**Background**

We hire out and sell walking and hiking equipment. Older walkers and hikers with loads ask for help on long climbs. We need a hip walking-assist exoskeleton: a powered unit, worn round the waist and both thighs, that drives the legs at the hips. A hired unit is fitted to a new wearer every few days, often comes back wet, and travels by courier. We expect to need 2,000 a year.

**Goals**

- Push each thigh with 35 N at peak, and give at least 3.8 Nm at each hip continuously.
- Follow the leg at 300°/s under load.
- Let each hip move 100° forward and 25° back, and swing 40° outward freely.
- Let the wearer walk on with a flat battery.
- Run 3.5 hours on one battery, which the wearer changes without tools.
- Weigh 2.2 kg with its battery.

**Constraints**

- One size fits hips 280 to 350 mm wide, waists of 850 to 1,050 mm and thighs of 350 to 450 mm round. Counter staff may use a common hand tool to fit it.
- At the hips it stands out no more than 55 mm from the body, so that swinging hands clear it.
- It packs into a box of 380 x 550 x 330 mm.
- It is worn in rain and gets sweat on it; it is never immersed.
- The battery is 21.6 V nominal. Our chargers give 25.2 V through a 5.5 x 2.1 mm barrel plug. The battery stays under 100 Wh for air travel.
- One button within the wearer's reach cuts both drives.

**Design reasoning**

**What the push asks of the hip**

I put the thigh plate's pivot 325 mm under the hip axis, low enough for a useful lever and clear of the knee. The 35 N push then needs 35 × 0.325 = 11.4 Nm. Three other loads shape the structure. The hips work against each other at every step, so the frame between them is twisted. A knock on the cuff tilts the hip bearing: 50 N × 0.325 m = 16 Nm. The wearer's own hip presses on the housing from inside.

**A geared motor inside 55 mm**

A motor straight on the hip would have to give 3.8 Nm continuously, nearly eight times the 0.5 Nm of a flat motor 73 mm across. A small motor with a 50:1 gear would fit, but a rotor's inertia is felt at the leg as the ratio squared: (50/9)² = 31 times that of the same rotor at 9:1. The wearer has to walk with a flat battery, so I take one planetary stage of 9:1.

With 95% efficiency the hip gets 0.5 × 9 × 0.95 = 4.3 Nm rated and 1.35 × 9 × 0.95 = 11.5 Nm peak. At 360°/s the motor turns at 540 rpm and generates no more than about 12 V, well below the supply.

The stage takes 12 mm of depth. Stacked behind the motor it would bring the unit to about 62 mm from the body. It therefore sits in the stator's 56 mm bore, and the housing is 43 mm thick, or 49.5 mm with stiffener, belt and pad.

The sun has 12 teeth, the three planets 42 and the ring 96, at module 0.5. Each planet pin carries 11.5 / 3 / 0.0135 = 284 N and is held at both ends. Sun and planets are case-hardened 16MnCr5, hobbed; the ring is broached 42CrMo4. The output runs in one crossed roller bearing good for 33 Nm of tilt, twice the knock.

**A leg that swings freely but still pushes**

The side-swing hinge could lie above the drive, but the drive would then swing with the leg. I put it 56 mm below the hip axis. Its 5 mm pin runs in two bronze bushes with centres 27 mm apart. Peak push acts 269 mm below the pin and 82 mm inward of it, and loads each with 35.5 × √(0.269² + 0.082²) / 0.027 = 370 N, or 7 MPa. Shoulders stop the swing at 45° out and 15° in.

The strut is 4 mm 7075-T6, laser cut and rolled round the thigh. Carbon laminate would be lighter but needs lay-up tooling for each hand. Even if all of 35.5 N × 84 mm = 3.0 Nm bent the narrowest part of the wrap, about 25 mm wide, that would give 45 MPa. The moulded thigh plate tilts ±10° on a 2 mm pin, and the band takes up thigh twist.

**One frame for every hip**

Frames in sizes would fill the hire shelf, so the sides slide. Two arms in line would meet at the spine, and with 77 mm of travel only 14 mm of each would stay in a 183 mm bridge. I run one arm above the other, so that they pass. Drawn right out, 103 mm is still inside.

The arms are 12 mm square 6061 tube with 1.5 mm walls. Peak torque twists the plain tube to about 35 MPa. The bridge is a 6063 extrusion with closed cells, because an open channel would twist far more. An M8 screw at 4 Nm presses a steel shoe on each arm with 2.5 kN. A pin in a slot stops the arm at both ends.

Each drive bolts to a 4 mm carrier plate with a tongue angled at 36°. Bending 7075-T6 that sharply would crack it, so the plate is sawn from an extrusion and milled. Two spring pins 21 mm apart tie tongue, latch and arm together, and carry 11.5 × cos 36° / 0.021 = 443 N each.

The belt halves run through a sleeve on the rear case; at full width 59 mm of each is still inside. Hook and loop closes the front. The cuff band hooks along a strap, and a dial draws in the last 50 mm.

**Rain gets in, and out again**

The arm needs a slot through 204° of the housing's rim. Sealing that moving slot would add drag, so I divide the housing. The carrier plate and a foam gasket, squeezed from 2 to 1.3 mm, close off a dry room for motor, gears and driver. The arm's room drains through its own slot. Of the electronics only the output encoder sits there, varnished, with its lead passing through a rubber boot. A ring that turns with the arm keeps fingers out of the slot.

**Battery, boards and cables**

Six 18650 cells in series give 21.6 V × 2.9 Ah = 63 Wh; a second row would make 125 Wh and break the air limit. The pack clicks on at the small of the back. The main board, between the pack and the wearer's back, holds fuse, power transistor, motion sensor and processor, and each housing has its own motor driver. One cable a side carries power, CAN, an enable line and the button's line. A U under the main board pays it out as the frame widens. No wire runs down a leg.

**Processes for 2,000 a year**

Housings, cases and thigh plates are injection moulded, with 1.5° of draft on most main walls and edges that shut off at 3°. Round drive pieces are turned. The hinge leaf, with its pockets and stop lands, is investment cast and then reamed. Cloth, foam and plastic sheet are die cut. Motors, bearings, cells, buckles and lace reels are bought.

**Assembly and service**

Each drive is built on the bench, bolted to its plate and arm, and slid into the bridge. The stop pins go in, then the rear case, cables and main board. Covers and inner shells close with three screws a side from the wearer's side. Legs are pinned on, then the belt. A leg comes off with one set screw and its pin. The stuck-on hip pads cover the belt's screws, so taking a belt off costs a pad.

**Check against the brief**

- Push: not shown. 35.5 N with the leg hanging assumes 95% efficiency, and falls to 11.5 / 0.337 = 34 N with it 17° out; the motor needs more peak torque. Continuous torque: 4.3 Nm by the motor's rating; whether it holds in the closed housing is to be tested.
- Speed: not shown under load. At 300°/s the motor generates up to 12 × 300 / 360 = 10 V; whether a nearly empty battery also covers the windings' voltage drop at 8 A is to be tested.
- Hip travel: met, 120° forward and 30° back, with padded posts 2° beyond. Outward swing: met, 45°.
- Walking unpowered: to be tested.
- Running time: 2.9 Ah / 0.8 A = 3.6 hours, to be tested on hills. Battery change without tools: met.
- Mass: missed. The pieces add up to an estimated 2.5 kg. All six cells together weigh only 6 × 46 = 276 g, so no single piece can give back 0.3 kg. Before release I need your answer: will you accept 2.5 kg, or pay for a lighter frame and drives, which I would first have to work out?
- Hips: met, 237 to 391 mm between pads, set with a 4 mm key. Waist: met. Measured along its outside, the belt closes from about 700 to 1,200 mm over all widths, and on hips 350 mm wide down to 700 + 350 - 237 = 813 mm. A 1,050 mm waist on hips 280 mm wide sets the length of the right half and its loop tape: 30 mm shorter, they would reach only about 1,030 mm inside the pads; as drawn they reach 1,030 + 30 = 1,060 mm. Slim wearers tuck the long end away inside the left hip pad. Thigh: met, 300 to 455 mm on the strap and up to 505 mm with the lace out.
- Stand-out: met, 49.5 mm, or 49.5 + 3 = 52.5 mm where the belt's tucked end lies inside the left pad. Packed size: met, about 336 x 496 x 287 mm.
- Rain and sweat: to be tested; I claim no protection class. Water can seep through the felt in the rear case's cable ports, so the main board must be varnished too.
- Voltage, charging plug and air limit: met, 21.6 V, a 5.5 x 2.1 mm socket for 25.2 V, and 63 Wh. For the courier the pack still needs its UN 38.3 test.
- Stop button: met, but it suits the right hand only.
- Volume: the processes suit 2,000 a year; not costed.
- Hire: drying and cleaning between wearers are to be tried out; the glued pads may have to become removable.

The weakest place is the carrier plate when the strut is on its inward stop and the cuff is pushed sideways. I estimate first local yielding at about 75 N on the left. On the right it is about 55 N, because the button's lead is bored through that plate. That is only a tenth above the 50 N knock, so the bore must move or the plate thicken there, and a load test must follow. The cuff's height is fixed, which keeps the strut in one piece but suits some legs better than others.

design.py (build123d, millimetres) builds the pieces and their assembly, and ends with product, the parts list, where each made piece names the folder of its shop programs. Its other words: bodies: what moves as one, the first standing still; joins: how the copies of a body hold; joints: a tree, each at 0 in the pose drawn; stops: copies that meet at the end of a range; couples: gears, screws, belts and cables; cables: drawn only; order: each copy with the way it comes from, and how far; show: about six seconds of the product at work; stands: false if it is held, hung or bolted down; mounted: what a wall, door or bench holds; slings: cloth or cord fast to two bodies; bends: pressed aside as the other moves; yearly: how many are made in a year; spec: the ratings, loads, sizes and flows of such a product; drives: what moves each axis; tools: tool points with their payload; harnesses: wires and cables with their ends, holds and runs, cut to length. Part 1 of 4:

FILE: design.py
"""Hip walking-assist exoskeleton: two hip drives on a rear frame, a fabric belt, and two hinged struts with thigh cuffs."""

import math
from functools import cache
from itertools import accumulate

from build123d import *


def polar(r, angle):
    return r * math.cos(math.radians(angle)), r * math.sin(math.radians(angle))


def slope(angle):
    return math.tan(math.radians(angle))


def circle_of(r, count, first=0):
    return [polar(r, first + k * 360 / count) for k in range(count)]


# ---- Skeleton: +x is the wearer's forward, +y the wearer's left
RIGHT, LEFT = 1, -1
HANDS = (RIGHT, LEFT)
HIP_Y = 125  # centre line to the body face of a housing, with the frame pushed together for packing
WIDTH_TRAVEL = 77  # each side draws out so far: 237 to 391 mm between the hip pads
HINGE_DROP, HINGE_W = 56, 12.5  # a size that ends in _W is measured outward from that face
CUFF_X, CUFF_Y, CUFF_DROP, PLATE_H = 28.5, 55.5, 332, 82
HIP_Z = CUFF_DROP + PLATE_H / 2
FLEXION, EXTENSION, SWING_OUT, SWING_IN, TILT = 120, 30, 45, 15, 10
WALL, DRAFT = 2, 1.5
COVE_R, SHUT_OFF = WALL / 2, 3  # mouldings: the radius between walls, and the lean of edges along which cavity and core shut
CLEAR = {2: 2.2, 2.5: 2.7, 3: 3.2, 4: 4.3}  # clearance holes
SINK = {2: 4.5, 2.5: 5.6, 3: 6.7}  # ISO 10642 heads

# ---- Teardrop housing
TEARDROP = [(0, 0, 45), (-72, 75, 10), (-70, 48, 12)]  # round end, tip and heel: x, height, radius
CROWN = [(0, 0, 36), (-74, 70, 3.5), (-69, 48, 8.5)]  # the same for the face inside the bevel
SHOULDER_SAG = 2.5
TAIL_ANGLE = 49  # the teardrop's centre line, back from upright
SEAM_W, SLOT_W, FACE_W, DISC_W = 16.5, 8.6, 42.4, 43
DISC_R, CURL_X, CURL_R = 32.5, -33, 100  # flat circle; behind CURL_X the face curls toward the spine
FACET_TIP, FACET_FALL = (-60, 64), 2.6  # a flat facet on the curl starts under the ridges, and deepens by so many degrees toward the round end
FACET_FLANK = (65, 21)  # the middle of its lower edge inside the cover, along and across the teardrop's centre line
BEVEL_H, FOOT_BEVEL = 5.5, (4, 3.5)
RIDGES, RIDGE_H, RIDGE_SWEEP = 4, 0.8, 8
SLOT_FROM, SLOT_TO = -146, 58
PRY_ANGLES, PRY_D, PRY_DEPTH = (-2, 60), 5, 2  # half-round notches in the cover's rim, on the round end and on the tip
SHROUD_R, SHROUD_T, SHROUD_W, SHROUD_SCREWS = 41.8, 1.8, (7, 15.1), [(-8, -36), (8, -36)]  # a ring that turns with the arm shuts the slot
RIM_T, SKIRT_T, SKIRT_PLAY = 2.25, 1.2, 0.3  # the cover's thickened rim and the inner shell's are rebated round the carrier plate's edge
GASKET_T, GASKET_GAP, GASKET_B = 2, 1.3, 4  # the cover's land squeezes foam on the plate, which parts the dry room from the arm's drained one; free, squeezed and wide
GROMMET_ANGLE, GROMMET_W, GROMMET_B, GROMMET_IN = 28, 23.7, 6, 4.8  # the side cable leaves at the teardrop's tip
FLOOR_RIBS, FLOOR_RIB_W, FLOOR_RIB_END = (-20, -15, 15, 20), 5.3, 46  # across the teardrop's centre line
FLOOR_COVE = [(6.3, 1.6), (3.3, 3), (WALL, 5.8)]  # inside the foot's bevel: in from the outline, and off the body face
CORNER_X, CORNER_R = -60, 52  # the body face turns round the wearer's back
WING_RIM = [(-1, 41), (-12, 58), (-21, 74), (-34, 89), (-55, 102), (-78, 113), (-94, 115), (-103, 108), (-105, 96), (-101, 85), (-88, 81), (-60, 64), (-25, 43)]
WING_CREST = [(-15, 49), (-21, 56), (-30, 64), (-43, 74), (-60, 85), (-80, 98), (-92, 105), (-99, 103), (-101, 96), (-98, 89), (-87, 86), (-59, 69), (-27, 50)]
WING_EDGE, WING_H = 4, 9
WING_ROOT = (0.535, 0.707)  # the wing's roof meets the teardrop between these shares of the way round it
SHELL_SCREWS = [(39, 26), (39, -26), (89, -10.5)]  # along and across the teardrop's centre line
STRIP_AT, STRIP_W, STRIP_L, STRIP_H = 43, 31.5, 48, 5.5  # light strip on the shoulder
STEM_L, STEM_H, STRIP_SEAT = 43, 2.6, 0.4
GATE_FLAT = 0.5  # one end of the strip is flattened, so that what is left of its gate clears the cover

# ---- Belt; outlines are corners (along the belt from the hip, height, radius)
STIFFENER_T, BELT_T, PAD_T, WEBBING_T, FILM_T = 1.5, 2, 3, 1, 0.5
BINDING_T, BINDING_B = 0.5, 3.5  # tape that is folded over every cut edge, and laps both faces so far
BELT_Y, BELT_BACK_R = HIP_Y - STIFFENER_T, CORNER_R - STIFFENER_T
BACK_X = CORNER_X - BELT_BACK_R - BINDING_T - FILM_T
BELLY_X, BELLY_R, TUCK = 20, 100, 189  # the right half runs on under the left one, TUCK beyond the flat of the belly
TAPE_B, LOOP_T, HOOK_T, HOOK_L = 38, 1, 0.5, 200  # with 80 mm of tape engaged the belt closes from 700 to 1200 mm round
CLOSURE_T = BELT_T + LOOP_T + HOOK_T
TUCK_IN = CLOSURE_T + PAD_T + 2  # the tucked end lies so far inside the left half's face, and clears its hip pad
BELT_TOP, BELT_LOW, BACK_LOW, BELT_END = 118, 73, 40, 101
LOBE = [(-82, BACK_LOW, 16), (-48, -18, 30), (-33, -30, 6), (28, -30, 6), (45, -8, 8), (41, 26, 30), (-8, 48, 14)]
NOTCH = (-8, BELT_LOW, 14)
BELT_PATCH = [(-49, 113.5, 2), (-15, 86, 8), (69, 100.5, 3), (69, 113.5, 1)]
PULL_TAB = [(46, 96, 0.6), (46, 92, 0.6), (67, 95.5, 0.6), (67, 99.5, 0.6)]
KEEPER_B = 5
SLEEVE_L, TAIL_STEP, TAIL_TURN = 136, BELT_T + 2 * BINDING_T, 35  # both halves run right through a sleeve on the rear case, the left one turned in to lie inside the right
BACK_FASTENER = (50, 50, 3)  # hook tape in each mouth of the sleeve holds a half's loop face; at full width 59 mm of it are still inside
STIFFENER = [(-33, -25, 6), (-12, -25, 8), (-16, 41, 40), (-23, 73, 20), (-56, 99, 40), (-82, 111, 10), (-102, 111, 6), (-102, 87, 6), (-78, 80, 8), (-77, 42, 15)]
SPIGOT_D, BELT_WASHER = 7, (9, 0.8)  # three spigots of the shell stand in the stiffener; their screws go into posts on the carrier plate

# ---- Strut; the outline is given flat, and wraps round the thigh
STRUT_T, STRUT_X, STRUT_R, STRUT_TOP, STRUT_END = 4, 22, 65, -67, 152
STRUT = [(-12, STRUT_TOP, 2), (-8.5, -217, 110), (103, -342.5, 25), (STRUT_END, -341.5, 2), (STRUT_END, -308.5, 2), (105, -307.5, 12), (21, -204, 75), (17, STRUT_TOP - 0.8, 2)]
STRUT_SCREWS = [(x, -HINGE_DROP - z) for x in (-7, 7) for z in (18.5, 36.5)]
CAP_L, CAP_H, CAP_T, CAP_SHIFT = 31, 40, 8.4, 4
CAP_SEAM, CAP_STEP = 4, 0.4  # a seam runs round the cap's sides

# ---- Side-swing hinge
BARREL_D, BARREL_L, KNUCKLE_GAP, BLADE_B, BLADE_T, NECK_T, NECK = 12.5, 38, 18, 29, 4, 5.2, (-40, -46)
HUB_R, HUB_W, CRANK = 16.5, HINGE_W - BARREL_D / 2, (-23, -31)  # the arm is cranked outward between its hub and the rim
SHOULDER, SLIT_B, SLIT_TOP, SLIT_R, FORK_R = 4.1, 11.2, 8.6, 1, 0.5  # stop shoulders and the slit between them, above the pin
SENSOR_RECESS = (10, 0.7)  # diameter and depth
PIN_D, BUSH_D, BUSH_L, BUSH_PROUD = 5, 7, 10, 0.5  # the ends of the bushes take the thrust
PIN_PLAY, PIN_GROOVE, GRUB_L = 0.015, (4.2, 3.1), 4  # the pin is pushed in by hand; a set screw in the leaf bears in its groove
LEAF_B, LEAF_T, LEAF_TOP, LEAF_END, LEAF_R = 28, 5, -11, -44, 6.75

# ---- Thigh plate and cuff; angles run from the front toward the inner side
CUFF_R, PLATE_R, PLATE_T, PLATE_ANGLE = 51, 66, 2.5, 36
PLATE_X = CUFF_R - PLATE_R
LIP_R, LIP_ANGLE = 24, 25  # top and bottom roll away from the thigh
PIVOT_X, PIVOT_Z, PIVOT_D, LUG_R, LUG_B, LUG_SPAN = 51.9, 7, 2, 2.2, 12, 22
BAND_T, BAND_H, BAND_FROM, BAND_SHORT = 2, 60, 58, 33  # along the cuff, from the plate's middle to the band's two ends
STRAP_T, STRAP_H, STRAP_IN, BAND_HOOK = 2, 50, 2, (93, 133, 46)  # the band hooks anywhere along a loop-faced strap on the buckle: thighs of 300 to 455 mm
LINER_T, LINER_H, LINER_L, LINER_KEEPER_B = 1, 44, 106, 12  # a stiff tongue lies under the lace, and slides in a keeper on the band
LACE_D, LACE_OUT, LACE_HOLE = 0.8, 50, (11, 5)  # the dial only draws in the last LACE_OUT, up to 505 mm, and so stays beside the plate
ANCHOR, EYE_Z, EYE_D, LACE_GUIDE = (7, 36, 3), 14.5, 1.5, (7, 6, 2.6)  # the lace is threaded through two guides on the band and two eyes in a bar on the plate
DIAL_X, DIAL_D, DIAL_H = 8, 28, 11
BUCKLE_ANGLE, BUCKLE_SCREW_Z, HOOK_ANGLE, WEBBING_B, WEBBING_TURN = 31, 10, 26, 25, 54

# ---- Hip drive: outer-rotor motor round a 9:1 planetary stage
MODULE, SUN_TEETH, PLANET_TEETH, RING_TEETH, SHIFT, BACKLASH = 0.5, 12, 42, 96, 0.4, 0.03  # teeth and needles run in 1 g of synthetic grease, filled for life
RATIO = 1 + RING_TEETH / SUN_TEETH
MOTOR_RATED, MOTOR_PEAK, EFFICIENCY = 0.5, 1.35, 0.95  # N m
PLANET_R = MODULE * (SUN_TEETH + PLANET_TEETH) / 2
PLANETS = circle_of(PLANET_R, 3)
OUT_BEARING, ROTOR_BEARING, CAGE = (30, 41, 5), (5, 11, 4), (4, 7, 7)  # crossed rollers 3005, MR115 and K4x7x7: bore, outside, width
PLANET_BORE = CAGE[1] + 0.02  # the outer race of a K4x7x7 cage that runs on an m6 pin
THRUST_WASHER, SNAP_RING = (4.1, 9, 0.2), (39, 42.6, 0.8)
SEAT, PRESS, KNURL, LEAD = 0.01, 0.03, 0.08, -0.3  # bearing seats, plain press fits, the knurled ones that carry torque, and the lead-in chamfer
FLANGE_W, OUT_BEARING_W, RECESS_W, WEB_W, POST_W, CAP_W = 10, 11.5, 19.3, (19.8, 22.3), 29.9, 31.9
CARRIER_R, POCKET_D, PLANET_PIN_L, PLANET_PIN_W = 21.5, 22.4, 14, 17.7
GEAR_W, RING_D, RING_TIP_R = (23.1, 29.1), 53, 23.4
ROTOR_SPACER, WAVE_WASHER, WAVE_GAP = 2, (9, 10.8, 0.2, 0.95), 0.7  # a wave washer preloads the rotor's bearings; bore, outside, strip and free height
ROTOR_BEARING_W = (WEB_W[1] - 2 * ROTOR_BEARING[2] - ROTOR_SPACER, WEB_W[1] - ROTOR_BEARING[2])
ROTOR_RIB_W = (ROTOR_BEARING_W[1] - ROTOR_SPACER + WAVE_GAP, ROTOR_BEARING_W[1])  # a rib seats the bearing by the gears; the other one slides
ARM_SCREWS, ARM_DOWELS, CAP_SCREWS = circle_of(11, 6, 30), circle_of(11, 2), circle_of(18, 3, 60)
CHASSIS_T, CHASSIS_W, PILOT_D = 4, 19.5, 58
UNDER_W, LAND_W = CHASSIS_W - CHASSIS_T, CHASSIS_W + GASKET_GAP
CASE_R, CASE_RIM_R, CASE_RIM_W, CASE_FLOOR_W = 42, 41.4, CHASSIS_W + 1, 21.2  # the case is bedded on the plate in flange sealant
CASE_SCREWS = circle_of(39.5, 6, 30)
STATOR_BORE, STATOR_D, STACK_W, SLOTS, POLES = 56, 68.4, (22.6, 30.6), 36, 42
ROTOR_BORE, YOKE_BORE, ROTOR_D, ROTOR_WEB_W, MAGNET, MAGNET_W = 69, 71, 73, (32.3, 33.5), (6, 2), 34  # the encoders' magnets are poled across their diameter
LID_BORE, LID_FLANGE_W, LID_W = 74.4, 24.5, (34.1, 35.3, 38)  # the lid holds the encoder's chip 0.8 over the magnet
LEAD_TAB_B, LEAD_NOTCH = 8, (8.6, 4.5)
ENCODER_HALF = [(-7, -7, 2), (14, -7, 2), (19, -12.5, 2), (28, -12.5, 2), (33, -6, 2)]
ENCODER = ENCODER_HALF + [(x, -y, radius) for x, y, radius in ENCODER_HALF[::-1]]
ENCODER_T, ENCODER_SCREWS, ENCODER_LEAD_X, STANDOFF_L = 0.8, [(23.5, 8.7), (23.5, -8.7)], 31, 12  # both encoders' chips face their magnets
DRIVER, BOARD_T, DRIVER_SCREWS, SPACER_L = [(44, -27.5, 2), (78, -20, 2), (78, 20, 2), (44, 27.5, 2)], 1.6, [(48, 0), (74, 15), (74, -15)], 3
DRIVER_W = CHASSIS_W + SPACER_L
BRIDGE_CHIP, THERMAL_PAD, SPACER_D = (64.5, -14), 10, 5
BOOT_AT, BOOT_D, BOOT_W, LEAD_D = (57.5, 0), 12, 11.3, 2.6  # a boot in the plate keeps the output encoder's plug in the dry room, and grips its lead
BUMPER_R, BUMPER_D, BUMPER_L, STOP_POST, OVERRUN = 34, 8, 8, (6, 12), 2  # sleeved steel posts stop the arm OVERRUN degrees past the controller's range, and bear the inner shell
TAIL_POSTS = [(78, -6), (50, -18)]  # along and across the teardrop's centre line
BUMPER_LEAD = OVERRUN + math.degrees(math.asin((BLADE_B + BUMPER_D) / 2 / BUMPER_R))
BUMPERS = [polar(BUMPER_R, FLEXION + BUMPER_LEAD - 90), polar(BUMPER_R, -EXTENSION - BUMPER_LEAD - 90)]

# ---- Latch and rear frame; places along the carrier plate's tongue are measured from its bend
BEND_X, FRAME_Z, TONGUE_ANGLE, TONGUE_L, TONGUE_B, TONGUE_T, ROOT_R = -71, 60, 36, 45, 28, 6, 2
TUBE, TUBE_FROM, TUBE_STRAIGHT, TUBE_BEND_R, TUBE_END_Y = (12, 12, 1.5, 2), 16, 46, 32, -89  # depth, height, wall, corner
TUBE_CHAMFER = 0.4  # leads each end of an arm into its socket or guide
ARM_OFFSET = 9.2  # the right arm runs above the frame's middle and the left one below it, so that they pass each other
SOCKET, GUIDE = TUBE[0] + 0.2, TUBE[0] + 0.4  # an arm is bonded in the latch and slides in the bridge, where its clamp seats it on the front wall
LATCH_H, LATCH_T, LATCH_FLANK, LATCH_BEVEL, LATCH_FROM, LATCH_SCREWS, SWITCH_AT = 36, 1.5, 3.5, 3, 15.5, (25, 39), 31
ARM_LIFT, LATCH_TOP = LATCH_T + SOCKET / 2, 2 * LATCH_T + SOCKET
SPRING_PIN_D, SPRING_PIN_HOLE = 3.05, 3  # ISO 8748 and ISO 8750 pins, partly closed, and their H12 hole
LATCH_PINS = (20, 41)  # two pins through tongue, latch and arm take the drive's torque
BRIDGE_L, BRIDGE_WALL = 183, 1.3
STOP_PIN_Y, STOP_PIN_L = -8, 18  # a pin in the bridge passes through a slot in each arm's idle end, inboard of its clamp
STOP_SLOT, STOP_SLOT_Y = (WIDTH_TRAVEL + SPRING_PIN_D, 4), STOP_PIN_Y - WIDTH_TRAVEL / 2
BRIDGE = (GUIDE + 2 * BRIDGE_WALL, 2 * ARM_OFFSET + GUIDE + 2 * BRIDGE_WALL)  # depth, height
CASE_SCREW_Y, LID_SCREW_Y = 55, 30  # from the spine
COLLAR_L, COLLAR_BOSS, COLLAR_FLOOR, SHOE = 19, 7, 5, (15, 11, 3, 2)  # a steel shoe takes up each arm's play; length, width, thickness, corner
CLAMP_SCREW = (8, 10, 1.25)  # thread, length, pitch: 4 Nm on a 4 mm key press the shoe with 2.5 kN, which keeps the arm flat up to 17 Nm
CLAMP_Y = (BRIDGE_L - COLLAR_L) / 2
CABLE_D, CABLE_GRIP = 3.7, 0.3  # clips, grommets and wipers close so much on what they hold
CLIP_AT, CLIP_TURN, CLIP_REACH, CLIP_T, CLIP_B = (40, -1.3), 15, 6, 0.8, 5
SIN, COS = polar(1, TONGUE_ANGLE)[::-1]
BRIDGE_X = BEND_X - TUBE_STRAIGHT * COS - ARM_LIFT * SIN - TUBE_BEND_R * (1 - SIN) - (GUIDE - TUBE[0]) / 2
TUBE_TURNED_Y = HIP_Y + CHASSIS_W - TUBE_STRAIGHT * SIN + ARM_LIFT * COS - TUBE_BEND_R * COS

# ---- Rear case and battery: x to the wearer's right, y up, z away from the back
BOX_L, BOX_H, BOX_R, BOX_Z = 144, 78, 6, 79
BRIDGE_AT = (FRAME_Z - BOX_Z, BACK_X - BRIDGE_X)
BOX_D = BRIDGE_AT[1] + BRIDGE[0] / 2
FOAM_T, FOAM_GAP = 1, 0.7  # the lid's foam gasket, free and squeezed
RIM_Z = BOX_D - FOAM_GAP
LID_SCREWS, LID_BOSS_D, INLET_AT, INLET_D = [(-67, 26), (67, 26)], 7.2, (13.5, 13.5), 8.2
LOOP_Y, LOOP_Z = (2.5, 34), 4.2  # under the board each side cable lies in a U that pays out as the frame is widened
CASE_CLIP = (60.5, LOOP_Y[1] - CLIP_REACH, 7)  # the top of the boss to which a P-clip holds the U's fixed end
GUARD_Z, GUARD_T = 6.4, 0.5  # a sheet roofs the U in, and keeps it off the board's pins
GUARD_HOLE, GUARD_SEAT = 6, 7  # it drops loosely over the board's four bosses, and is stuck on their shoulders
MAIN_HALF = [(40, 1.2, 2), (40, 13.5, 1.5), (57.5, 13.5, 2), (57.5, 23, 2), (40, 23, 1.5), (40, 35.8, 1)]
MAIN = MAIN_HALF + [(-x, y, radius) for x, y, radius in MAIN_HALF[::-1]]
MAIN_Z, MAIN_SCREWS, DOCK_AT = 9, [(-53, 18.25), (53, 18.25), (0, 5.7), (0, 31.3)], (0, 18.5)  # the dock's pins lie between two cells
DAMPER = (4, 5.6, 7.2, 1)  # the board floats on grommets, so that the dock follows the battery; bore, hole, flange and its thickness
PACK_L, PACK_H, PACK_SEAM, PACK_D, PACK_WALL, PACK_EDGE = 122, 72.2, 20.5, 26.5, 2, 3.5  # the cover is shallow, so that the welding horn bears near the seam
WELD_LIP, WELD_PLAY, WELD_GAP, DIRECTOR = 1.3, 0.1, 0.3, (0.5, 0.4)  # a step joint: its lip, side play, the gap left outside, and the 60 degree ridge that melts
CELL_D, CELL_L, CELL_PITCH, CELL_Z, BMS_Z = 18.4, 65, 18.8, 14.7, 3.6  # IEC 18650
CELLS = [(k - 2.5) * CELL_PITCH for k in range(6)]
LINK_T, CELL_PAD = 0.2, (108, 10, 1.5)  # rubber pads are squeezed between the cells' ends and the base, and take their weight in a drop
BMS_RIB_Y, BMS_PEG_D = 27, 3  # the protection board lies on two ribs, and four pegs hold it so that the dock socket bears nothing
BMS_PEGS = [(x * CELL_PITCH, edge * BMS_RIB_Y) for x in (-2, 2) for edge in (1, -1)]
CATCH_Y, CATCH_Z, CATCH_B, CATCH_T, BARB = 41.2, 15, 18, 1.5, 1.5  # thumb and finger squeeze two catches on the battery and draw it out
SURROUND_T, SURROUND_H, SURROUND_PLAY, BAR = 1.7, 12, 0.3, (2.2, 2.5)  # a wall on the lid leads and carries the battery; a bar at top and bottom holds its catches
OVERTRAVEL, SEAL_T, SEAL_SEAT = 0.4, 2, 1  # the battery goes so far past its catches; the dock's seal and two foam pads push it back against them
BATTERY_PADS, BATTERY_PAD_D = [(-44, -14), (44, -14)], 10
XT30, XT30_PINS, XT30_TAIL = (5.2, 10.2), [(0, -2.5), (0, 2.5)], (1.6, 3)

# ---- Tracks that wrapped pieces follow, seen from above: start x, y, heading, and legs (length, radius; 0 is straight, less turns right)
QUARTER = math.pi / 2


def oval(inner_r, outer_r, back_r):
    """Round the thigh from the plate's middle; over the plate's inner and outer half it has the first two radii."""
    (cos, sin), angle = polar(1, PLATE_ANGLE), math.radians(PLATE_ANGLE)
    side = lambda r: (back_r - r * sin) / (1 - sin)
    half = lambda r: [(r * angle, r), (side(r) * (QUARTER - angle), side(r)), (PLATE_X + (r - side(r)) * cos, 0)]
    return PLATE_X + inner_r, 0, 90, [*half(inner_r), (math.pi * back_r, back_r), *half(outer_r)[::-1]]


def run_to(track, legs=None):
    return sum(length for length, _ in track[3][:legs])


FLAP_R, FLANK, HALF_BACK = BELLY_R + CLOSURE_T, BELLY_X - CORNER_X, BELT_Y - BELT_BACK_R
FLAP = QUARTER - (BELT_END - BELLY_X) / BELLY_R
WAIST_LEGS = [(FLAP_R * FLAP, FLAP_R), (2 * BELT_Y - BELLY_R - FLAP_R, 0), (FLAP_R * QUARTER, FLAP_R), (FLANK, 0), (BELT_BACK_R * QUARTER, BELT_BACK_R), (2 * HALF_BACK, 0),
              (BELT_BACK_R * QUARTER, BELT_BACK_R), (FLANK, 0), (BELLY_R * QUARTER, BELLY_R), (2 * (BELT_Y - BELLY_R) - TUCK_IN, 0), (BELLY_R * QUARTER, BELLY_R), (FLANK, 0)]
WAIST = (BELLY_X + FLAP_R * math.cos(FLAP), BELLY_R - BELT_Y - FLAP_R * math.sin(FLAP), 90 - math.degrees(FLAP), WAIST_LEGS)
SPINE = run_to(WAIST, 5) + HALF_BACK
SPINE_TO_HIP = HALF_BACK + BELT_BACK_R * QUARTER - CORNER_X
TAIL_R = BELT_BACK_R - TAIL_STEP / (1 - polar(1, TAIL_TURN)[0])
WAIST_OF = {RIGHT: WAIST, LEFT: (*WAIST[:3], [*WAIST_LEGS[:4], (BELT_BACK_R * math.radians(90 - TAIL_TURN), BELT_BACK_R), (TAIL_R * math.radians(TAIL_TURN), TAIL_R), (2 * BELT_Y, 0)])}
THIGH = (0, -HIP_Y - HINGE_W - STRUT_T / 2, 0, [(STRUT_X, 0), (STRUT_R * QUARTER, STRUT_R), (50, 0)])
PLATE, PLATE_B = (CUFF_R, 0, 90, [(math.pi * PLATE_R, PLATE_R)]), 2 * PLATE_R * math.radians(PLATE_ANGLE)
CUFF = oval(PLATE_R + WEBBING_T, PLATE_R + LINER_T + ANCHOR[2] + BINDING_T, CUFF_R)
LINER = oval(PLATE_R + WEBBING_T - BINDING_T, PLATE_R + LINER_T, CUFF_R - BINDING_T)
BAND_R, BAND_TO = CUFF_R + BAND_T, run_to(CUFF) - BAND_SHORT
LINER_TO = run_to(LINER) - (PLATE_R + LINER_T) * math.radians(BUCKLE_ANGLE) + ANCHOR[0] / 2 + 1
(_, SIDE_R), SIDE_FLAT = CUFF[3][1:3]
SIDE_TURN, STRAP_R = (run_to(CUFF, 2) - WEBBING_TURN) / SIDE_R, SIDE_R - STRAP_IN - STRAP_T
WEBBING = (0, CUFF_R - STRAP_IN - STRAP_T, 0, [SIDE_FLAT, (SIDE_TURN * STRAP_R, -STRAP_R), (math.pi * STRAP_T / 2, STRAP_T / 2), (SIDE_TURN * (STRAP_R + STRAP_T), STRAP_R + STRAP_T), SIDE_FLAT])
JOG, JOG_RUN = [(LINER_T * math.pi / 3, LINER_T), (LINER_T * math.pi / 3, -LINER_T)], LINER_T * math.sqrt(3)
KEEPER_FOOT = ((BAND_H - LINER_H) / 2 - 1 - JOG_RUN, 0)
LINER_KEEPER = (-BAND_H / 2, 0, 0, [KEEPER_FOOT, *JOG, (LINER_H + 2, 0), *JOG[::-1], KEEPER_FOOT])


def outline(corners):
    """A flat face through corners (x, y) or (x, y, radius); a negative radius is a chamfer."""
    with BuildSketch() as sketch:
        with BuildLine():
            Polyline(*[c[:2] for c in corners], close=True)
        make_face()
        for x, y, radius in (c for c in corners if len(c) > 2 and c[2]):
            (fillet if radius > 0 else chamfer)(sketch.vertices().sort_by_distance((x, y, 0))[0], abs(radius))
    return sketch.sketch


def oblong(x0, x1, y0, y1, radius=0):
    return [(x0, y0, radius), (x1, y0, radius), (x1, y1, radius), (x0, y1, radius)]


def turned(profile):
    """A solid of revolution about Z through (radius, z)."""
    with BuildPart() as part:
        with BuildSketch(Plane.XZ):
            add(outline(profile))
        revolve(axis=Axis.Z)
    return part.part


def ring(bore, outside, z0, z1):
    return turned(oblong(bore / 2, outside / 2, z0, z1))


def peg(d, z0, z1, draft=0.0):
    """A round boss or core pin, d across at z0, that widens toward z1 by its draft."""
    return turned([(0, z0), (d / 2, z0), (d / 2 + abs(z1 - z0) * slope(draft), z1), (0, z1)])


def slab(corners, z0, z1, draft=0.0, plane=Plane.XY):
    """An outline extruded from z0 to z1, narrowing by its draft."""
    with BuildPart() as part:
        with BuildSketch(plane.offset(z0)):
            add(outline(corners))
        extrude(amount=abs(z1 - z0), dir=plane.z_dir * (z1 - z0), taper=draft)
    return part.part


def drilled(d, z0, z1):
    """A blind hole from z0, of full size to z1, with its drill point."""
    return turned([(0, z0), (d / 2, z0), (d / 2, z1), (0, z1 + math.copysign(0.18 * d, z1 - z0))])


def countersunk(d, z0, z1):
    """A hole for an ISO 10642 screw whose head is flush at z0."""
    seat = z0 + math.copysign((SINK[d] - CLEAR[d]) / 2, z1 - z0)
    return turned([(0, z0), (SINK[d] / 2, z0), (CLEAR[d] / 2, seat), (CLEAR[d] / 2, z1), (0, z1)])


def mirrored(piece, plane=Plane.YZ):
    with BuildPart() as part:
        add(piece)
        mirror(about=plane, mode=Mode.REPLACE)
    return part.part


def spot(track, s, off=0.0):
    """The point s along a track and off outside it."""
    x, y, heading, legs = track
    way = math.radians(heading)
    for length, radius in legs:
        run = min(s, length)
        turn = run / radius if radius else 0
        chord = 2 * radius * math.sin(turn / 2) if radius else run
        x, y, way, s = x + chord * math.cos(way + turn / 2), y + chord * math.sin(way + turn / 2), way + turn, s - run
    return x + off * math.sin(way), y - off * math.cos(way)


def curtain(track, s0, s1, inner, outer, z0, z1):
    """An upright sheet along a track, between two distances from it."""
    knots = [s0, *(s for s in accumulate(length for length, _ in track[3]) if s0 < s < s1), s1]
    with BuildPart() as part:
        with BuildSketch(Plane.XY.offset(z0)):
            with BuildLine():
                for off in (inner, outer):
                    for a, b in zip(knots, knots[1:]):
                        start, middle, end = (Vector(spot(track, s, off)) for s in (a, (a + b) / 2, b))
                        if ((start + end) / 2 - middle).length < 1e-6:
                            Line(start, end)
                        else:
                            ThreePointArc(start, middle, end)
                for s in (s0, s1):
                    Line(spot(track, s, inner), spot(track, s, outer))
            make_face()
        extrude(amount=z1 - z0, dir=(0, 0, 1))
    return part.part


def wrapped(track, corners, inner, outer, holes=(), sheet=None):
    """A flat outline laid along a track and cut square out of a sheet."""
    flat = outline(corners)
    box = flat.bounding_box()
    sheet = sheet or curtain(track, box.min.X - 2, box.max.X + 2, inner, outer, box.min.Y - 2, box.max.Y + 2)
    sides = []
    for edge in flat.edges():
        steps = 4 + int(edge.length / 4)
        points = [edge @ (k / steps) for k in range(steps + 1)]
        rails = [Edge.make_spline([Vector(*spot(track, p.X, off), p.Y) for p in points], parameters=list(range(steps + 1))) for off in (inner - 1, outer + 1)]
        sides.append(Face.make_surface_from_curves(*rails))
    with BuildPart() as part:
        add(min(sheet.solid().split(Shell(sides), keep=Keep.ALL), key=lambda solid: solid.bounding_box().size.Z))
        for s, z, d in holes:
            start, end = (Vector(*spot(track, s, off), z) for off in (inner, outer))
            with Locations(Plane(start, z_dir=end - start).location):
                add(peg(d, -1, outer - inner + 1), mode=Mode.SUBTRACT)
    return part.part


def inset(corners, by):
    """A closed outline that lies so far inside the given one."""
    ways = [(Vector(b[:2]) - Vector(a[:2])).normalized() for a, b in zip(corners, corners[1:] + corners[:1])]
    turns = list(zip(ways[-1:] + ways, ways))
    by *= math.copysign(1, sum(math.atan2(before.cross(after).Z, before.dot(after)) for before, after in turns))
    moved = []
    for (x, y, radius), (before, after) in zip(corners, turns):
        mitre = (before + after) * (by / (1 + before.dot(after)))
        moved.append((x - mitre.Y, y + mitre.X, radius and radius - by * math.copysign(1, before.cross(after).Z)))
    return moved


def on_hip(hand, corners):
    return [(SPINE + hand * (SPINE_TO_HIP + s), z, radius) for s, z, radius in corners]


def strip(first, last, height, radius):
    return oblong(first, last, -height / 2, height / 2, radius)


def in_tail(along, across):
    """A place given along and across the right teardrop's centre line."""
    return tuple(Vector(along, across).rotate(Axis.Z, 90 + TAIL_ANGLE))[:2]


POSTS = BUMPERS + [in_tail(*p) for p in TAIL_POSTS]
BELT_SCREWS = POSTS[1:]

# ---- Cloth: track, flat outline, inner and outer face, and punched holes (along, height, diameter)
SIDE = {RIGHT: "right", LEFT: "left"}
FRONT_END = {RIGHT: run_to(WAIST, 10) + TUCK - SPINE - SPINE_TO_HIP, LEFT: SPINE - SPINE_TO_HIP}
TAIL_TIP, PAD_SEAM, BELT_MIDDLE = -SLEEVE_L / 2 - SPINE_TO_HIP, SLEEVE_L / 2 - SPINE_TO_HIP, (BELT_LOW + BELT_TOP) / 2
PAD_EDGE = inset([(PAD_SEAM, BACK_LOW, 6), *LOBE, NOTCH, (20, BELT_LOW, 9), (20, BELT_TOP, 9), (PAD_SEAM, BELT_TOP, 6)], BINDING_B + 0.1)


def belt_half(hand):
    side, end, track = SIDE[hand], FRONT_END[hand], WAIST_OF[hand]
    edge = [*LOBE, NOTCH, (end, BELT_LOW, 5), (end, BELT_TOP, 5), (TAIL_TIP, BELT_TOP, 10), (TAIL_TIP, BACK_LOW, 10)]
    holes = lambda d: on_hip(hand, [(*p, d) for p in BELT_SCREWS])
    return {
        f"belt_{side}": (track, on_hip(hand, edge), -BELT_T, 0, holes(BELT_WASHER[0] + 1)),
        f"belt_stiffener_{side}": (track, on_hip(hand, STIFFENER), 0, STIFFENER_T, holes(SPIGOT_D + 0.5)),
        f"hip_pad_{side}": (track, on_hip(hand, PAD_EDGE), -BELT_T - PAD_T, -BELT_T),
    }


def tape(hand, length):
    last = FRONT_END[hand] - BINDING_B - 0.5
    return on_hip(hand, oblong(last - length, last, BELT_MIDDLE - TAPE_B / 2, BELT_MIDDLE + TAPE_B / 2, 3))


SLEEVE_INSIDE = (2 * TAIL_STEP, BELT_TOP - BACK_LOW + 2 * BINDING_T + 2)
SLEEVE_FACE = BINDING_T - SLEEVE_INSIDE[0] - FILM_T
CLOTH = {
    **belt_half(RIGHT), **belt_half(LEFT),
    "back_pad": (WAIST, oblong(SPINE - SLEEVE_L / 2, SPINE + SLEEVE_L / 2, BACK_LOW, BELT_TOP, 2), SLEEVE_FACE - PAD_T, SLEEVE_FACE),
    "loop_tape": (WAIST, tape(RIGHT, FRONT_END[RIGHT] - BELT_END - KEEPER_B), 0, LOOP_T),
    "hook_tape": (WAIST, tape(LEFT, HOOK_L), -BELT_T - HOOK_T, -BELT_T),
    "belt_reflector": (WAIST, on_hip(RIGHT, BELT_PATCH), 0, FILM_T),
    "pull_tab": (WAIST, on_hip(RIGHT, PULL_TAB), 0, WEBBING_T),
    "cuff_band": (CUFF, strip(BAND_FROM, BAND_TO, BAND_H, 5), 0, BAND_T, [(run_to(CUFF, 4) + DIAL_X, edge * LACE_HOLE[0], LACE_HOLE[1]) for edge in (1, -1)]),
    "cuff_reflector": (CUFF, strip(run_to(CUFF, 3) + 31, run_to(CUFF, 4) - 28, BAND_H - 10, 8), BAND_T, BAND_T + FILM_T),
    "cuff_hook_tape": (CUFF, strip(*BAND_HOOK, 3), -STRAP_IN, 0),
    "cuff_strap": (LINER, strip(BAND_FROM, run_to(LINER, 6) - 1, STRAP_H, 5), BINDING_T - STRAP_IN - STRAP_T, BINDING_T - STRAP_IN),
    "cuff_webbing": (WEBBING, strip(0, run_to(WEBBING), WEBBING_B, 0), 0, WEBBING_T),
    "cuff_tongue": (LINER, strip(LINER_TO - LINER_L, LINER_TO, LINER_H, 6), -LINER_T, 0, [(LINER_TO - ANCHOR[0] / 2 - 1, edge * BUCKLE_SCREW_Z, 3) for edge in (1, -1)]),
    "tongue_keeper": (LINER_KEEPER, strip(0, run_to(LINER_KEEPER), LINER_KEEPER_B, 0), -FILM_T / 2, FILM_T / 2),
    "plate_pad": (PLATE, strip(-PLATE_B / 2, PLATE_B / 2, BAND_H, 4), -PLATE_T - BAND_T, -PLATE_T),
}


def tangents(circles):
    """The outward direction of the straight from each circle of a teardrop to the next."""
    pairs = zip(circles, circles[1:] + circles[:1])
    return [math.degrees(math.atan2(b[1] - a[1], b[0] - a[0]) - math.acos((a[2] - b[2]) / math.dist(a[:2], b[:2]))) for a, b in pairs]


def teardrop(circles, less=0.0):
    """Points round a teardrop, each with how far along the upper shoulder it lies (still 1 until halfway round the tip, 0 elsewhere)."""
    normals, points = tangents(circles), []
    on = lambda k, angle: Vector(circles[k % 3][:2]) + Vector(polar(circles[k % 3][2] - less, angle))
    for k, (arc_steps, line_steps) in enumerate(((14, 14), (4, 4), (2, 10))):
        sweep = (normals[k] - normals[k - 1]) % 360
        points += [(on(k, normals[k - 1] + sweep * i / arc_steps), float(k == 1 and i < 3)) for i in range(arc_steps)]
        start, end = on(k, normals[k]), on(k + 1, normals[k])
        sag = Vector(polar(-SHOULDER_SAG * (k == 0), normals[k]))
        points += [(start + (end - start) * f + sag * math.sin(math.pi * f), (k == 0) * f) for f in (i / line_steps for i in range(line_steps))]
    return points


def teardrop_outline(less):
    """The housing's teardrop in arcs and straights, so much smaller all round."""
    normals = tangents(TEARDROP)
    on = lambda k, angle: Vector(TEARDROP[k % 3][:2]) + Vector(polar(TEARDROP[k % 3][2] - less, angle))
    with BuildSketch() as sketch:
        with BuildLine():
            for k, angle in enumerate(normals):
                ThreePointArc(on(k, normals[k - 1]), on(k, angle - (angle - normals[k - 1]) % 360 / 2), on(k, angle))
            SagittaArc(on(0, normals[0]), on(1, normals[0]), SHOULDER_SAG)
            for k in (1, 2):
                Line(on(k, normals[k]), on(k + 1, normals[k]))
        make_face()
    return sketch.sketch


def closed_curve(loop):
    return Wire([Edge.make_spline([Vector(p) for p in loop], periodic=True, parameters=list(range(len(loop) + 1)))])


def lofted(loops):
    """A solid ruled through closed loops of points; the first and the last are flat."""
    return Solid.make_loft([closed_curve(loop) for loop in loops], ruled=True)


def face_w(x, under=0.0):
    """Height of the cover's face."""
    return FACE_W - CURL_R + math.sqrt((CURL_R - under) ** 2 - min(x - CURL_X, 0) ** 2)


def body_w(x, off=0.0):
    """Height of the housing's body face."""
    return math.sqrt((CORNER_R + off) ** 2 - min(x - CORNER_X, 0) ** 2) - CORNER_R


def curled(x, top, radius):
    """All that lies under a face which is flat at top and curls down behind x."""
    corners = [(90, top), (x - radius, top, radius), (x - radius, -radius - 20), (90, -radius - 20)]
    return slab(corners, -160, 90, plane=Plane.XZ)


def waist_side(off):
    return curled(CORNER_X, off, CORNER_R + off)


@cache
def cover_body(wall=0.0):
    """The cover's outside, or with a wall the room in it: a drafted skirt, a bevel that carries the swept ridges, and the curled face with its facet."""
    lean = (FACE_W - BEVEL_H - SEAM_W) * slope(DRAFT)
    foot, rim = teardrop(TEARDROP, RIM_T * wall / WALL), teardrop(TEARDROP, wall + lean)
    inward = Vector(polar(-RIDGE_SWEEP, tangents(TEARDROP)[0]))
    crown = [p + inward * math.sin(math.pi * f ** 1.2) ** 2 for p, f in teardrop(CROWN, wall * 0.6)]
    tip = Vector(*FACET_TIP, face_w(FACET_TIP[0]))
    facet = Plane(tip, z_dir=tip - Vector(CURL_X, tip.Y + CURL_R * slope(FACET_FALL), FACE_W - CURL_R)).offset(-wall)
    top = lambda p: min(face_w(p.X, wall), (facet.origin - p).dot(facet.z_dir) / facet.z_dir.Z)
    loops = [[(p.X, p.Y, SEAM_W - wall / 2) for p, _ in foot]]
    steps = [(0, 0)] if wall else [((k + part) / RIDGES, part > 0) for k in range(RIDGES) for part in (0, 0.25)]
    for across, ridge in steps + [(1.05, 0)]:
        loop = []
        for (p, f), q in zip(rim, crown):
            at = p + (q - p) * across
            loop.append((at.X, at.Y, top(at) - (BEVEL_H - wall / 4) * (1 - across) + ridge * RIDGE_H * min(4 * f, 1)))
        loops.append(loop)
    loops.append([(x, y, DISC_W + 5) for x, y, _ in loops[-1]])
    with BuildPart() as part:
        add(lofted(loops))
        add(curled(CURL_X, FACE_W - wall, CURL_R - wall).split(facet, Keep.BOTTOM), mode=Mode.INTERSECT)
        add(turned([(0, FACE_W - wall), (DISC_R + 1.5 - wall, FACE_W - wall), (DISC_R - wall, DISC_W - wall), (0, DISC_W - wall)]))
    return part.part


@cache
def tub(wall=0.0):
    """The teardrop drawn down from the seam to the body face, which it meets in a bevel; with a wall, so much smaller."""
    lean, less = (-0.2, 0.9 * wall) if wall else (0.2, 0)
    foot = [(p.X, p.Y, body_w(p.X, wall - 0.4)) for p, _ in teardrop(TEARDROP, FOOT_BEVEL[0] + less / 2)]
    knee = [(p.X, p.Y, body_w(p.X, FOOT_BEVEL[1] + wall / 2)) for p, _ in teardrop(TEARDROP, less - lean)]
    seam = [(p.X, p.Y, SEAM_W + wall / 2) for p, _ in teardrop(TEARDROP, less)]
    with BuildPart() as part:
        add(lofted([[(x, y, -15) for x, y, _ in foot], foot, knee, seam]))
        add(waist_side(wall), mode=Mode.SUBTRACT)
    return part.part


def tub_room():
    """The inside of the tub: its floor runs up into the wall in a cove"""
    cove = [[(p.X, p.Y, body_w(p.X, off)) for p, _ in teardrop(TEARDROP, less)] for less, off in FLOOR_COVE]
    wires = [closed_curve(loop) for loop in ([(x, y, -15) for x, y, _ in cove[0]], *cove, [(p.X, p.Y, SEAM_W + WALL / 2) for p, _ in teardrop(TEARDROP, 0.9 * WALL)])]
    sides = [Shell.make_loft(span).face() for span in (wires[:2], wires[1:-1], wires[-2:])]
    with BuildPart() as part:
        add(Solid(Shell([Face(wires[0]), *sides, Face(wires[-1])])))
        add(waist_side(WALL), mode=Mode.SUBTRACT)
    return part.part


@cache
def wing_body(wall=0.0):
    """The raised wing that carries the inner shell up to the belt's top, or with a wall the hollow under it."""
    rim, crest = [Vector(p) for p in WING_RIM], [Vector(p) for p in WING_CREST]
    toward = lambda by: [p + (q - p).normalized() * by for p, q in zip(rim, crest)]
    loops = [[(p.X, p.Y, -40) for p in toward(1)], [(p.X, p.Y, body_w(p.X, WING_EDGE - wall)) for p in toward(wall)],
             [(p.X, p.Y, body_w(p.X, WING_H - 0.15 - wall)) for p in crest], [(p.X, p.Y, SEAM_W) for p in crest]]
    with BuildPart() as part:
        add(lofted(loops))
        add(waist_side(WING_H - wall), mode=Mode.INTERSECT)
        add(waist_side(-wall), mode=Mode.SUBTRACT)
    return part.part


def wing_root(out, off, count=25):
    """Points along the root of the wing's roof, so far outside the teardrop and off the body face."""
    seam, (first, last) = closed_curve([p for p, _ in teardrop(TEARDROP)]).edge(), WING_ROOT
    spots = [seam @ share + (seam % share).rotate(Axis.Z, -90) * out for share in (first + (last - first) * k / (count - 1) for k in range(count))]
    return [Vector(p.X, p.Y, body_w(p.X, off)) for p in spots]


def wing_cove():
    """A bead that rounds the corner under the wing's roof"""
    roof = WING_H - WALL
    rails = [wing_root(out * COVE_R, roof + up * COVE_R) for out, up in ((0.05, -0.95), (0.4, -0.25), (1.1, 0.1), (-0.3, 0.4))]
    return Solid.make_loft([Wire([Edge.make_three_point_arc(a, b, c), Edge.make_line(c, back), Edge.make_line(back, a)]) for a, b, c, back in zip(*rails)])


def rebate(floor):
    """The step for the carrier plate in the rim of the cover or the inner shell."""
    mouth = SEAM_W + math.copysign(1, SEAM_W - floor)
    return lofted([[(p.X, p.Y, w) for p, _ in teardrop(TEARDROP, SKIRT_T + (abs(w - mouth) - 1) * slope(DRAFT))] for w in (mouth, floor)])


def strip_plane(hand=RIGHT):
    """The light strip's seat on the cover's shoulder; its z points out of the wall."""
    out = Vector(polar(1, tangents(TEARDROP)[0]))
    along = out.rotate(Axis.Z, 90)
    at = out * (TEARDROP[0][2] - SHOULDER_SAG - (STRIP_W - SEAM_W) * slope(DRAFT) - STRIP_SEAT) + along * STRIP_AT
    return Plane((hand * at.X, at.Y, STRIP_W), x_dir=(along.X, hand * along.Y, 0), z_dir=(hand * out.X, out.Y, 0))


def tongue_plane(hand=RIGHT):
    """The outer face of the carrier plate's tongue; its x points back along the side arm."""
    return Plane((hand * BEND_X, FRAME_Z, CHASSIS_W), x_dir=(-hand * COS, 0, -SIN), z_dir=(-hand * SIN, 0, COS))


def grommet_plane(hand=RIGHT):
    """Where the side cable leaves the teardrop's tip; z points along the cable, y away from the wearer."""
    (x, y, radius), (out_x, out_y) = TEARDROP[1], polar(1, 180 - GROMMET_ANGLE)
    return Plane((hand * (x + radius * out_x), y + radius * out_y, GROMMET_W), x_dir=(-out_y, hand * out_x, 0), z_dir=(hand * out_x, out_y, 0))


def inlet_plane():
    """The outside of the rear case's left end wall, where the charging socket sits."""
    return Plane(((RIM_Z - INLET_AT[1]) * slope(DRAFT) - BOX_L / 2, *INLET_AT), x_dir=(0, 1, 0), z_dir=(-1, 0, -slope(DRAFT)))


def along_arm(y):
    """The middle of the side arm where it lies y from the spine; z runs through its depth."""
    turn = 90 - TONGUE_ANGLE
    way = Vector(SIN, 0, -COS)
    bent = Vector(TUBE_STRAIGHT + TUBE_BEND_R * COS, -ARM_OFFSET, ARM_LIFT - TUBE_BEND_R * (1 - SIN))
    return Location(bent + way * (TUBE_TURNED_Y - y), (0, turn, 0))


def tooth_flanks(teeth, shift, thinner, root_r, tip_r):
    """The 20 degree involute flanks of a wheel, in order round it; the first tooth points along x."""
    pressure = math.radians(20)
    base_r = MODULE * teeth / 2 * math.cos(pressure)
    involute = lambda angle: math.tan(angle) - angle
    half = lambda r: math.degrees((QUARTER + 2 * shift * math.tan(pressure) - thinner / MODULE) / teeth + involute(pressure) - involute(math.acos(min(base_r / r, 1))))
    radii = [root_r + (tip_r - root_r) * k / 4 for k in range(5)]
    return [[polar(r, 360 * k / teeth + side * half(r)) for r in radii[::-side]] for k in range(teeth) for side in (-1, 1)]

def toothed(flanks, z0, z1):
    with BuildPart() as part:
        with BuildSketch(Plane.XY.offset(z0)):
            add(Face(Wire([edge for flank, then in zip(flanks, flanks[1:] + flanks[:1]) for edge in (Edge.make_spline([Vector(p) for p in flank]), Edge.make_line(flank[-1], then[0]))])))
        extrude(amount=z1 - z0, dir=(0, 0, 1))
    return part.part


def spur_flanks(teeth, shift):
    pitch_r = MODULE * (teeth / 2 + shift)
    return tooth_flanks(teeth, shift, BACKLASH, pitch_r - 1.25 * MODULE, pitch_r + MODULE)


RING_FLANKS = tooth_flanks(RING_TEETH, -SHIFT, -BACKLASH, RING_TIP_R, MODULE * (RING_TEETH / 2 - SHIFT + 1.25))


# ---- Housings
BOSS_D, NOSE_D, PILOT = 6.2, 4.6, 2.3  # for 2.9 mm thread-forming screws; the nose seats on the plate, and the step above it on the gasket
WELL_D, WELL_WALL, WELL_FLOOR = 6, 1.3, 1.8
TAIL_END = TEARDROP[2][0] - TEARDROP[2][2]


def stadium(length, height):
    return oblong(-length / 2, length / 2, -height / 2, height / 2, height / 2 - 0.3)


def strip_window():
    with BuildPart() as part:
        add(slab(stadium(STRIP_L + 0.3, STRIP_H + 0.3), 2, 0, 1, strip_plane()))
        add(slab(stadium(STEM_L + 0.4, STEM_H + 0.4), 0, -3, 1, strip_plane()))
    return part.part


def grommet_section(more=0.0, below=0.0):
    half, foot = GROMMET_B / 2 + more, SEAM_W - GROMMET_W - below
    flare = (GROMMET_B / 2 - foot) * slope(3)
    return [(-half - flare, foot), (half + flare, foot), (half, half, 2.7), (-half, half, 2.7)]


def cable_notch():
    return slab(grommet_section(below=1), -GROMMET_IN - 3, 2, plane=grommet_plane())


def pry_notches():
    seats = [Pos(x, y, SEAM_W) * Rot(0, 0, angle) * Pos(radius, 0) * Rot(0, 90, 0) for (x, y, radius), angle in zip(TEARDROP, PRY_ANGLES)]
    return [seat * peg(PRY_D, -PRY_DEPTH, 1) for seat in seats]


def grommet_step():
    """Where the carrier plate and its gasket run under the grommet."""
    return slab(oblong(-GROMMET_B, GROMMET_B, UNDER_W - GROMMET_W, LAND_W - GROMMET_W), -SKIRT_T - SKIRT_PLAY, -GROMMET_IN, -SHUT_OFF)


def make_tail_grommet():
    """It is slit and closes round the side cable; the cover's notch presses it on the gasket"""
    with BuildPart() as part:
        add(slab(grommet_section(0.2), -GROMMET_IN, 0.5))
        add(slab(oblong(-GROMMET_B / 2 - 1.4, GROMMET_B / 2 + 1.4, SEAM_W - GROMMET_W, 0, 0.5), -GROMMET_IN, 1.2 - GROMMET_IN))
        add(grommet_step(), mode=Mode.SUBTRACT)
        Cylinder((CABLE_D - CABLE_GRIP) / 2, 3 * GROMMET_IN, mode=Mode.SUBTRACT)
    return part.part


BOOT_LIP, BOOT_SQUEEZE = 0.7, 0.2


def make_lead_boot():
    """It buttons into the carrier plate from the drained side"""
    bore, room, seat, lip = (LEAD_D - CABLE_GRIP) / 2, BOOT_D / 2 - 1, BOOT_D / 2 + BOOT_SQUEEZE, BOOT_D / 2 + BOOT_LIP
    with BuildPart() as part:
        add(turned([(bore, BOOT_W), (bore + 1.6, BOOT_W), (lip + 0.5, UNDER_W - 1.2), (lip + 0.5, UNDER_W), (seat, UNDER_W), (seat, CHASSIS_W), (lip, CHASSIS_W), (seat - 0.3, CHASSIS_W + 1.2),
                    (room, CHASSIS_W + 1.2), (room - 0.1, UNDER_W - 0.5), (bore, BOOT_W + 2)]))
    return part.part


def gasket_outline():
    """A frame under the cover's land, with an eye for each of its bosses."""
    edge = SKIRT_T + 0.1
    with BuildSketch() as room:
        add(teardrop_outline(edge + GASKET_B))
        with Locations(*[in_tail(*p) for p in SHELL_SCREWS]):
            Circle(NOSE_D / 2 + GASKET_B, mode=Mode.SUBTRACT)
        Circle(CASE_RIM_R + 0.1)
    with BuildSketch() as sketch:
        add(teardrop_outline(edge))
        add(room.sketch, mode=Mode.SUBTRACT)
        with Locations(*[in_tail(*p) for p in SHELL_SCREWS]):
            Circle(NOSE_D / 2, mode=Mode.SUBTRACT)
    return sketch.sketch


def make_cover_gasket():
    with BuildPart() as part:
        extrude(gasket_outline(), amount=GASKET_T / 2, both=True)
    return part.part


def make_slot_shroud():
    low, high = SHROUD_W
    lean, (x, y) = (high - low) * slope(1), SHROUD_SCREWS[1]
    with BuildPart() as part:
        add(turned([(SHROUD_R - SHROUD_T, low), (SHROUD_R, low), (SHROUD_R - lean, high), (SHROUD_R - SHROUD_T + lean, high)]))
        add(slab(oblong(-BLADE_B / 2 - 0.3, BLADE_B / 2 + 0.3, -HINGE_DROP, 0), high, BLADE_W[0] - 0.3, 1), mode=Mode.SUBTRACT)
        add(slab(oblong(-x - 4.5, x + 4.5, -HINGE_DROP, y + 4, 3), low, low + WALL, DRAFT) & peg(2 * SHROUD_R - SHROUD_T, low, high))
        with Locations(*SHROUD_SCREWS):
            add(peg(5.4, BLADE_W[0], low + WALL, DRAFT))
            add(countersunk(2.5, low, BLADE_W[0]), mode=Mode.SUBTRACT)
    return part.part


def cover_shell():
    """The cover without its window and notches."""
    with BuildPart() as part:
        with Locations(*[in_tail(*p) for p in SHELL_SCREWS]):
            add(peg(BOSS_D, LAND_W, DISC_W, 0.6))
            add(peg(NOSE_D, CHASSIS_W, LAND_W, 0.6))
        with Locations(strip_plane().location):
            add(slab([(-4, -2), (12, -2.4), (12, 2), (-4, 2)], -STRIP_L / 2 - 1.5, STRIP_L / 2 + 1.5, plane=Plane.YZ))
        add(cover_body(WALL / 2), mode=Mode.INTERSECT)
        add(cover_body() - cover_body(WALL) - rebate(LAND_W))
        for x, y in (in_tail(*p) for p in SHELL_SCREWS):
            with Locations((x, y)):
                add(peg(PILOT - 0.25, face_w(x) - 6.5, CHASSIS_W, 0.6), mode=Mode.SUBTRACT)
        # inside, the skirt runs into the bevel with a radius: round the motor, behind the strip and on to the tip
        corners = [(TEARDROP[0][2] - WALL, 0, FACE_W - BEVEL_H - WALL), *[strip_plane().from_local_coords((along, STRIP_H, -WALL)) for along in (0, 0.75 * STRIP_L)]]
        inside = part.faces().sort_by_distance((TEARDROP[0][2] - 2 * WALL, 0, FACE_W - BEVEL_H))[0]
        fillet([inside.edges().sort_by_distance(corner)[0] for corner in corners], COVE_R)
        # and so does the bevel into the facet, where it is steep
        x, y = in_tail(*FACET_FLANK)
        fillet(part.edges().sort_by_distance((x, y, face_w(x, WALL) - 1))[0], COVE_R)
    return part.part


@cache
def make_cover_right():
    with BuildPart() as part:
        add(cover_shell())
        add(strip_window(), mode=Mode.SUBTRACT)
        add([cable_notch(), *pry_notches()], mode=Mode.SUBTRACT)
    return part.part


def make_cover_left():
    return mirrored(make_cover_right())


@cache
def make_inner_shell_right():
    low, high = FRAME_Z - TONGUE_B / 2 - 0.4, FRAME_Z + TONGUE_B / 2 + 0.4
    under_tongue = CHASSIS_W - (BEND_X - TAIL_END + 1.6) * SIN / COS - TONGUE_T / COS
    well_r = WELL_D / 2 + WELL_WALL
    with BuildPart() as wing:
        add(wing_body())
        add(wing_body(WALL), mode=Mode.SUBTRACT)
        add(tub(WALL / 2), mode=Mode.SUBTRACT)
        with Locations(*[in_tail(*p) for p in SHELL_SCREWS]):
            add(peg(WELL_D + 1.5, -2, SEAM_W), mode=Mode.SUBTRACT)
        with Locations(*BELT_SCREWS):
            add(peg(SPIGOT_D - WALL, -2, WALL), mode=Mode.SUBTRACT)
    with BuildPart() as ribs:
        for across in FLOOR_RIBS:
            add(slab([in_tail(x, y) for x, y, _ in oblong(-CASE_R, FLOOR_RIB_END, across - 0.7, across + 0.7)], WALL / 2 + 0.5, FLOOR_RIB_W, 1))
        add(tub(WALL / 2), mode=Mode.INTERSECT)
    with BuildPart() as part:
        add(tub())
        add(tub_room(), mode=Mode.SUBTRACT)
        add(rebate(UNDER_W - 0.1), mode=Mode.SUBTRACT)
        add(ribs.part)
        with Locations(*POSTS):
            add(peg(STOP_POST[0], UNDER_W - STOP_POST[1], WALL / 2, DRAFT))
        with Locations(*BELT_SCREWS):
            add(peg(SPIGOT_D, -STIFFENER_T, WALL / 2, DRAFT))
            add(peg(CLEAR[3], -STIFFENER_T, SLOT_W), mode=Mode.SUBTRACT)
        # the arm's slot, which also drains the housing
        add(slab([(0, 0), polar(70, SLOT_FROM), (0, -80), (80, -40), polar(70, SLOT_TO)], SEAM_W + 1, SLOT_W, 3), mode=Mode.SUBTRACT)
        add(slab([(low, under_tongue), (high, under_tongue), (high + ROOT_R, SEAM_W + 1), (low - ROOT_R, SEAM_W + 1)], TAIL_END - 2, TAIL_END + 4, plane=Plane.YZ), mode=Mode.SUBTRACT)
        with Locations(*[in_tail(*p) for p in SHELL_SCREWS]):
            add(turned([(0, UNDER_W), (well_r, UNDER_W), (well_r + 0.2, WALL + 0.2, WELL_WALL / 2), (well_r + 1.4, WALL - 0.4), (0, WALL - 0.4)]))
            add(peg(WELL_D, UNDER_W - WELL_FLOOR, -2, 0.8), mode=Mode.SUBTRACT)
            add(peg(CLEAR[3], UNDER_W - WELL_FLOOR, UNDER_W), mode=Mode.SUBTRACT)
        add(wing.part)
        fillet(part.edges().sort_by_distance(wing_root(0, WING_H, 3)[1])[0], COVE_R)
        add(wing_cove())
    return part.part


def make_inner_shell_left():
    return mirrored(make_inner_shell_right())


def make_light_guide():
    with BuildPart() as part:
        add(slab(stadium(STRIP_L, STRIP_H), 0, 2.2, 3))
        fillet(part.edges().group_by(Axis.Z)[-1], 1.2)
        split(bisect_by=Plane((STRIP_L / 2 - GATE_FLAT, 0, 0), z_dir=(1, 0, slope(3))), keep=Keep.BOTTOM)
        add(slab(stadium(STEM_L, STEM_H), 0, -3.4, 1.5))
        add(slab([(-0.7, 2.4), (0.7, 2.4), (0, 1.6)], -4, 4, plane=Plane.XZ), mode=Mode.SUBTRACT)
    return part.part


# ---- Hip drive
CHASSIS_END, TONGUE_EDGES, PILOT_PLAY = TAIL_END + SKIRT_T + SKIRT_PLAY + 0.2, (FRAME_Z - TONGUE_B / 2, FRAME_Z + TONGUE_B / 2), 0.1
CHASSIS_POCKETS, CHASSIS_POCKET, CHASSIS_FLOOR = (120, 180, 240), (36, 11, 31), 1.2  # lightening, in the half that is far from the tongue; radius, width and sweep
SWITCH_WELL, SWITCH_WELL_D, SWITCH_WELL_DEPTH = (-74.5, FRAME_Z - ARM_OFFSET), CLEAR[3], 5.7  # the switch's wires rise through a well into the dry room, and are potted in it with silicone
SWITCH_LEAD_D, SWITCH_LEAD_W, SWITCH_LEAD_L = 2, 15.3, SWITCH_WELL[0] - CHASSIS_END  # they reach it from the right latch's hollow by a bore square to the plate's end
SWITCH_LEAD = Pos(CHASSIS_END, SWITCH_WELL[1], SWITCH_LEAD_W) * Rot(0, -90, 0)


def chassis_section():
    """The extruded section that carrier plates are sawn from: flat as far as the gasket reaches, with the tongue growing out of a solid wedge."""
    tip = Vector(BEND_X - TONGUE_L * COS, CHASSIS_W - TONGUE_L * SIN)
    under = tip + Vector(SIN, -COS) * TONGUE_T
    front, root = TEARDROP[0][2], under.X + (UNDER_W - under.Y) * COS / SIN
    return outline([(front, CHASSIS_W, 0.5), (CHASSIS_END, CHASSIS_W, 0.4), (CHASSIS_END, CHASSIS_W + (CHASSIS_END - BEND_X) * SIN / COS, 2.5),
                    (tip.X, tip.Y, 0.5), (under.X, under.Y, 0.5), (root, UNDER_W, 4), (front, UNDER_W, 0.5)])


def chassis_outline():
    return teardrop_outline(SKIRT_T + SKIRT_PLAY)


def chassis_pocket(angle):
    radius, width, sweep = CHASSIS_POCKET
    with BuildSketch() as sketch:
        SlotArc(Edge.make_circle(radius, start_angle=angle - sweep / 2, end_angle=angle + sweep / 2), width)
    return sketch.sketch


def latch_pins(hand):
    """The pins' places on a right-handed plate; the left plate is its mirror image."""
    return [tongue_plane().location * Pos(a, -hand * ARM_OFFSET) for a in LATCH_PINS]
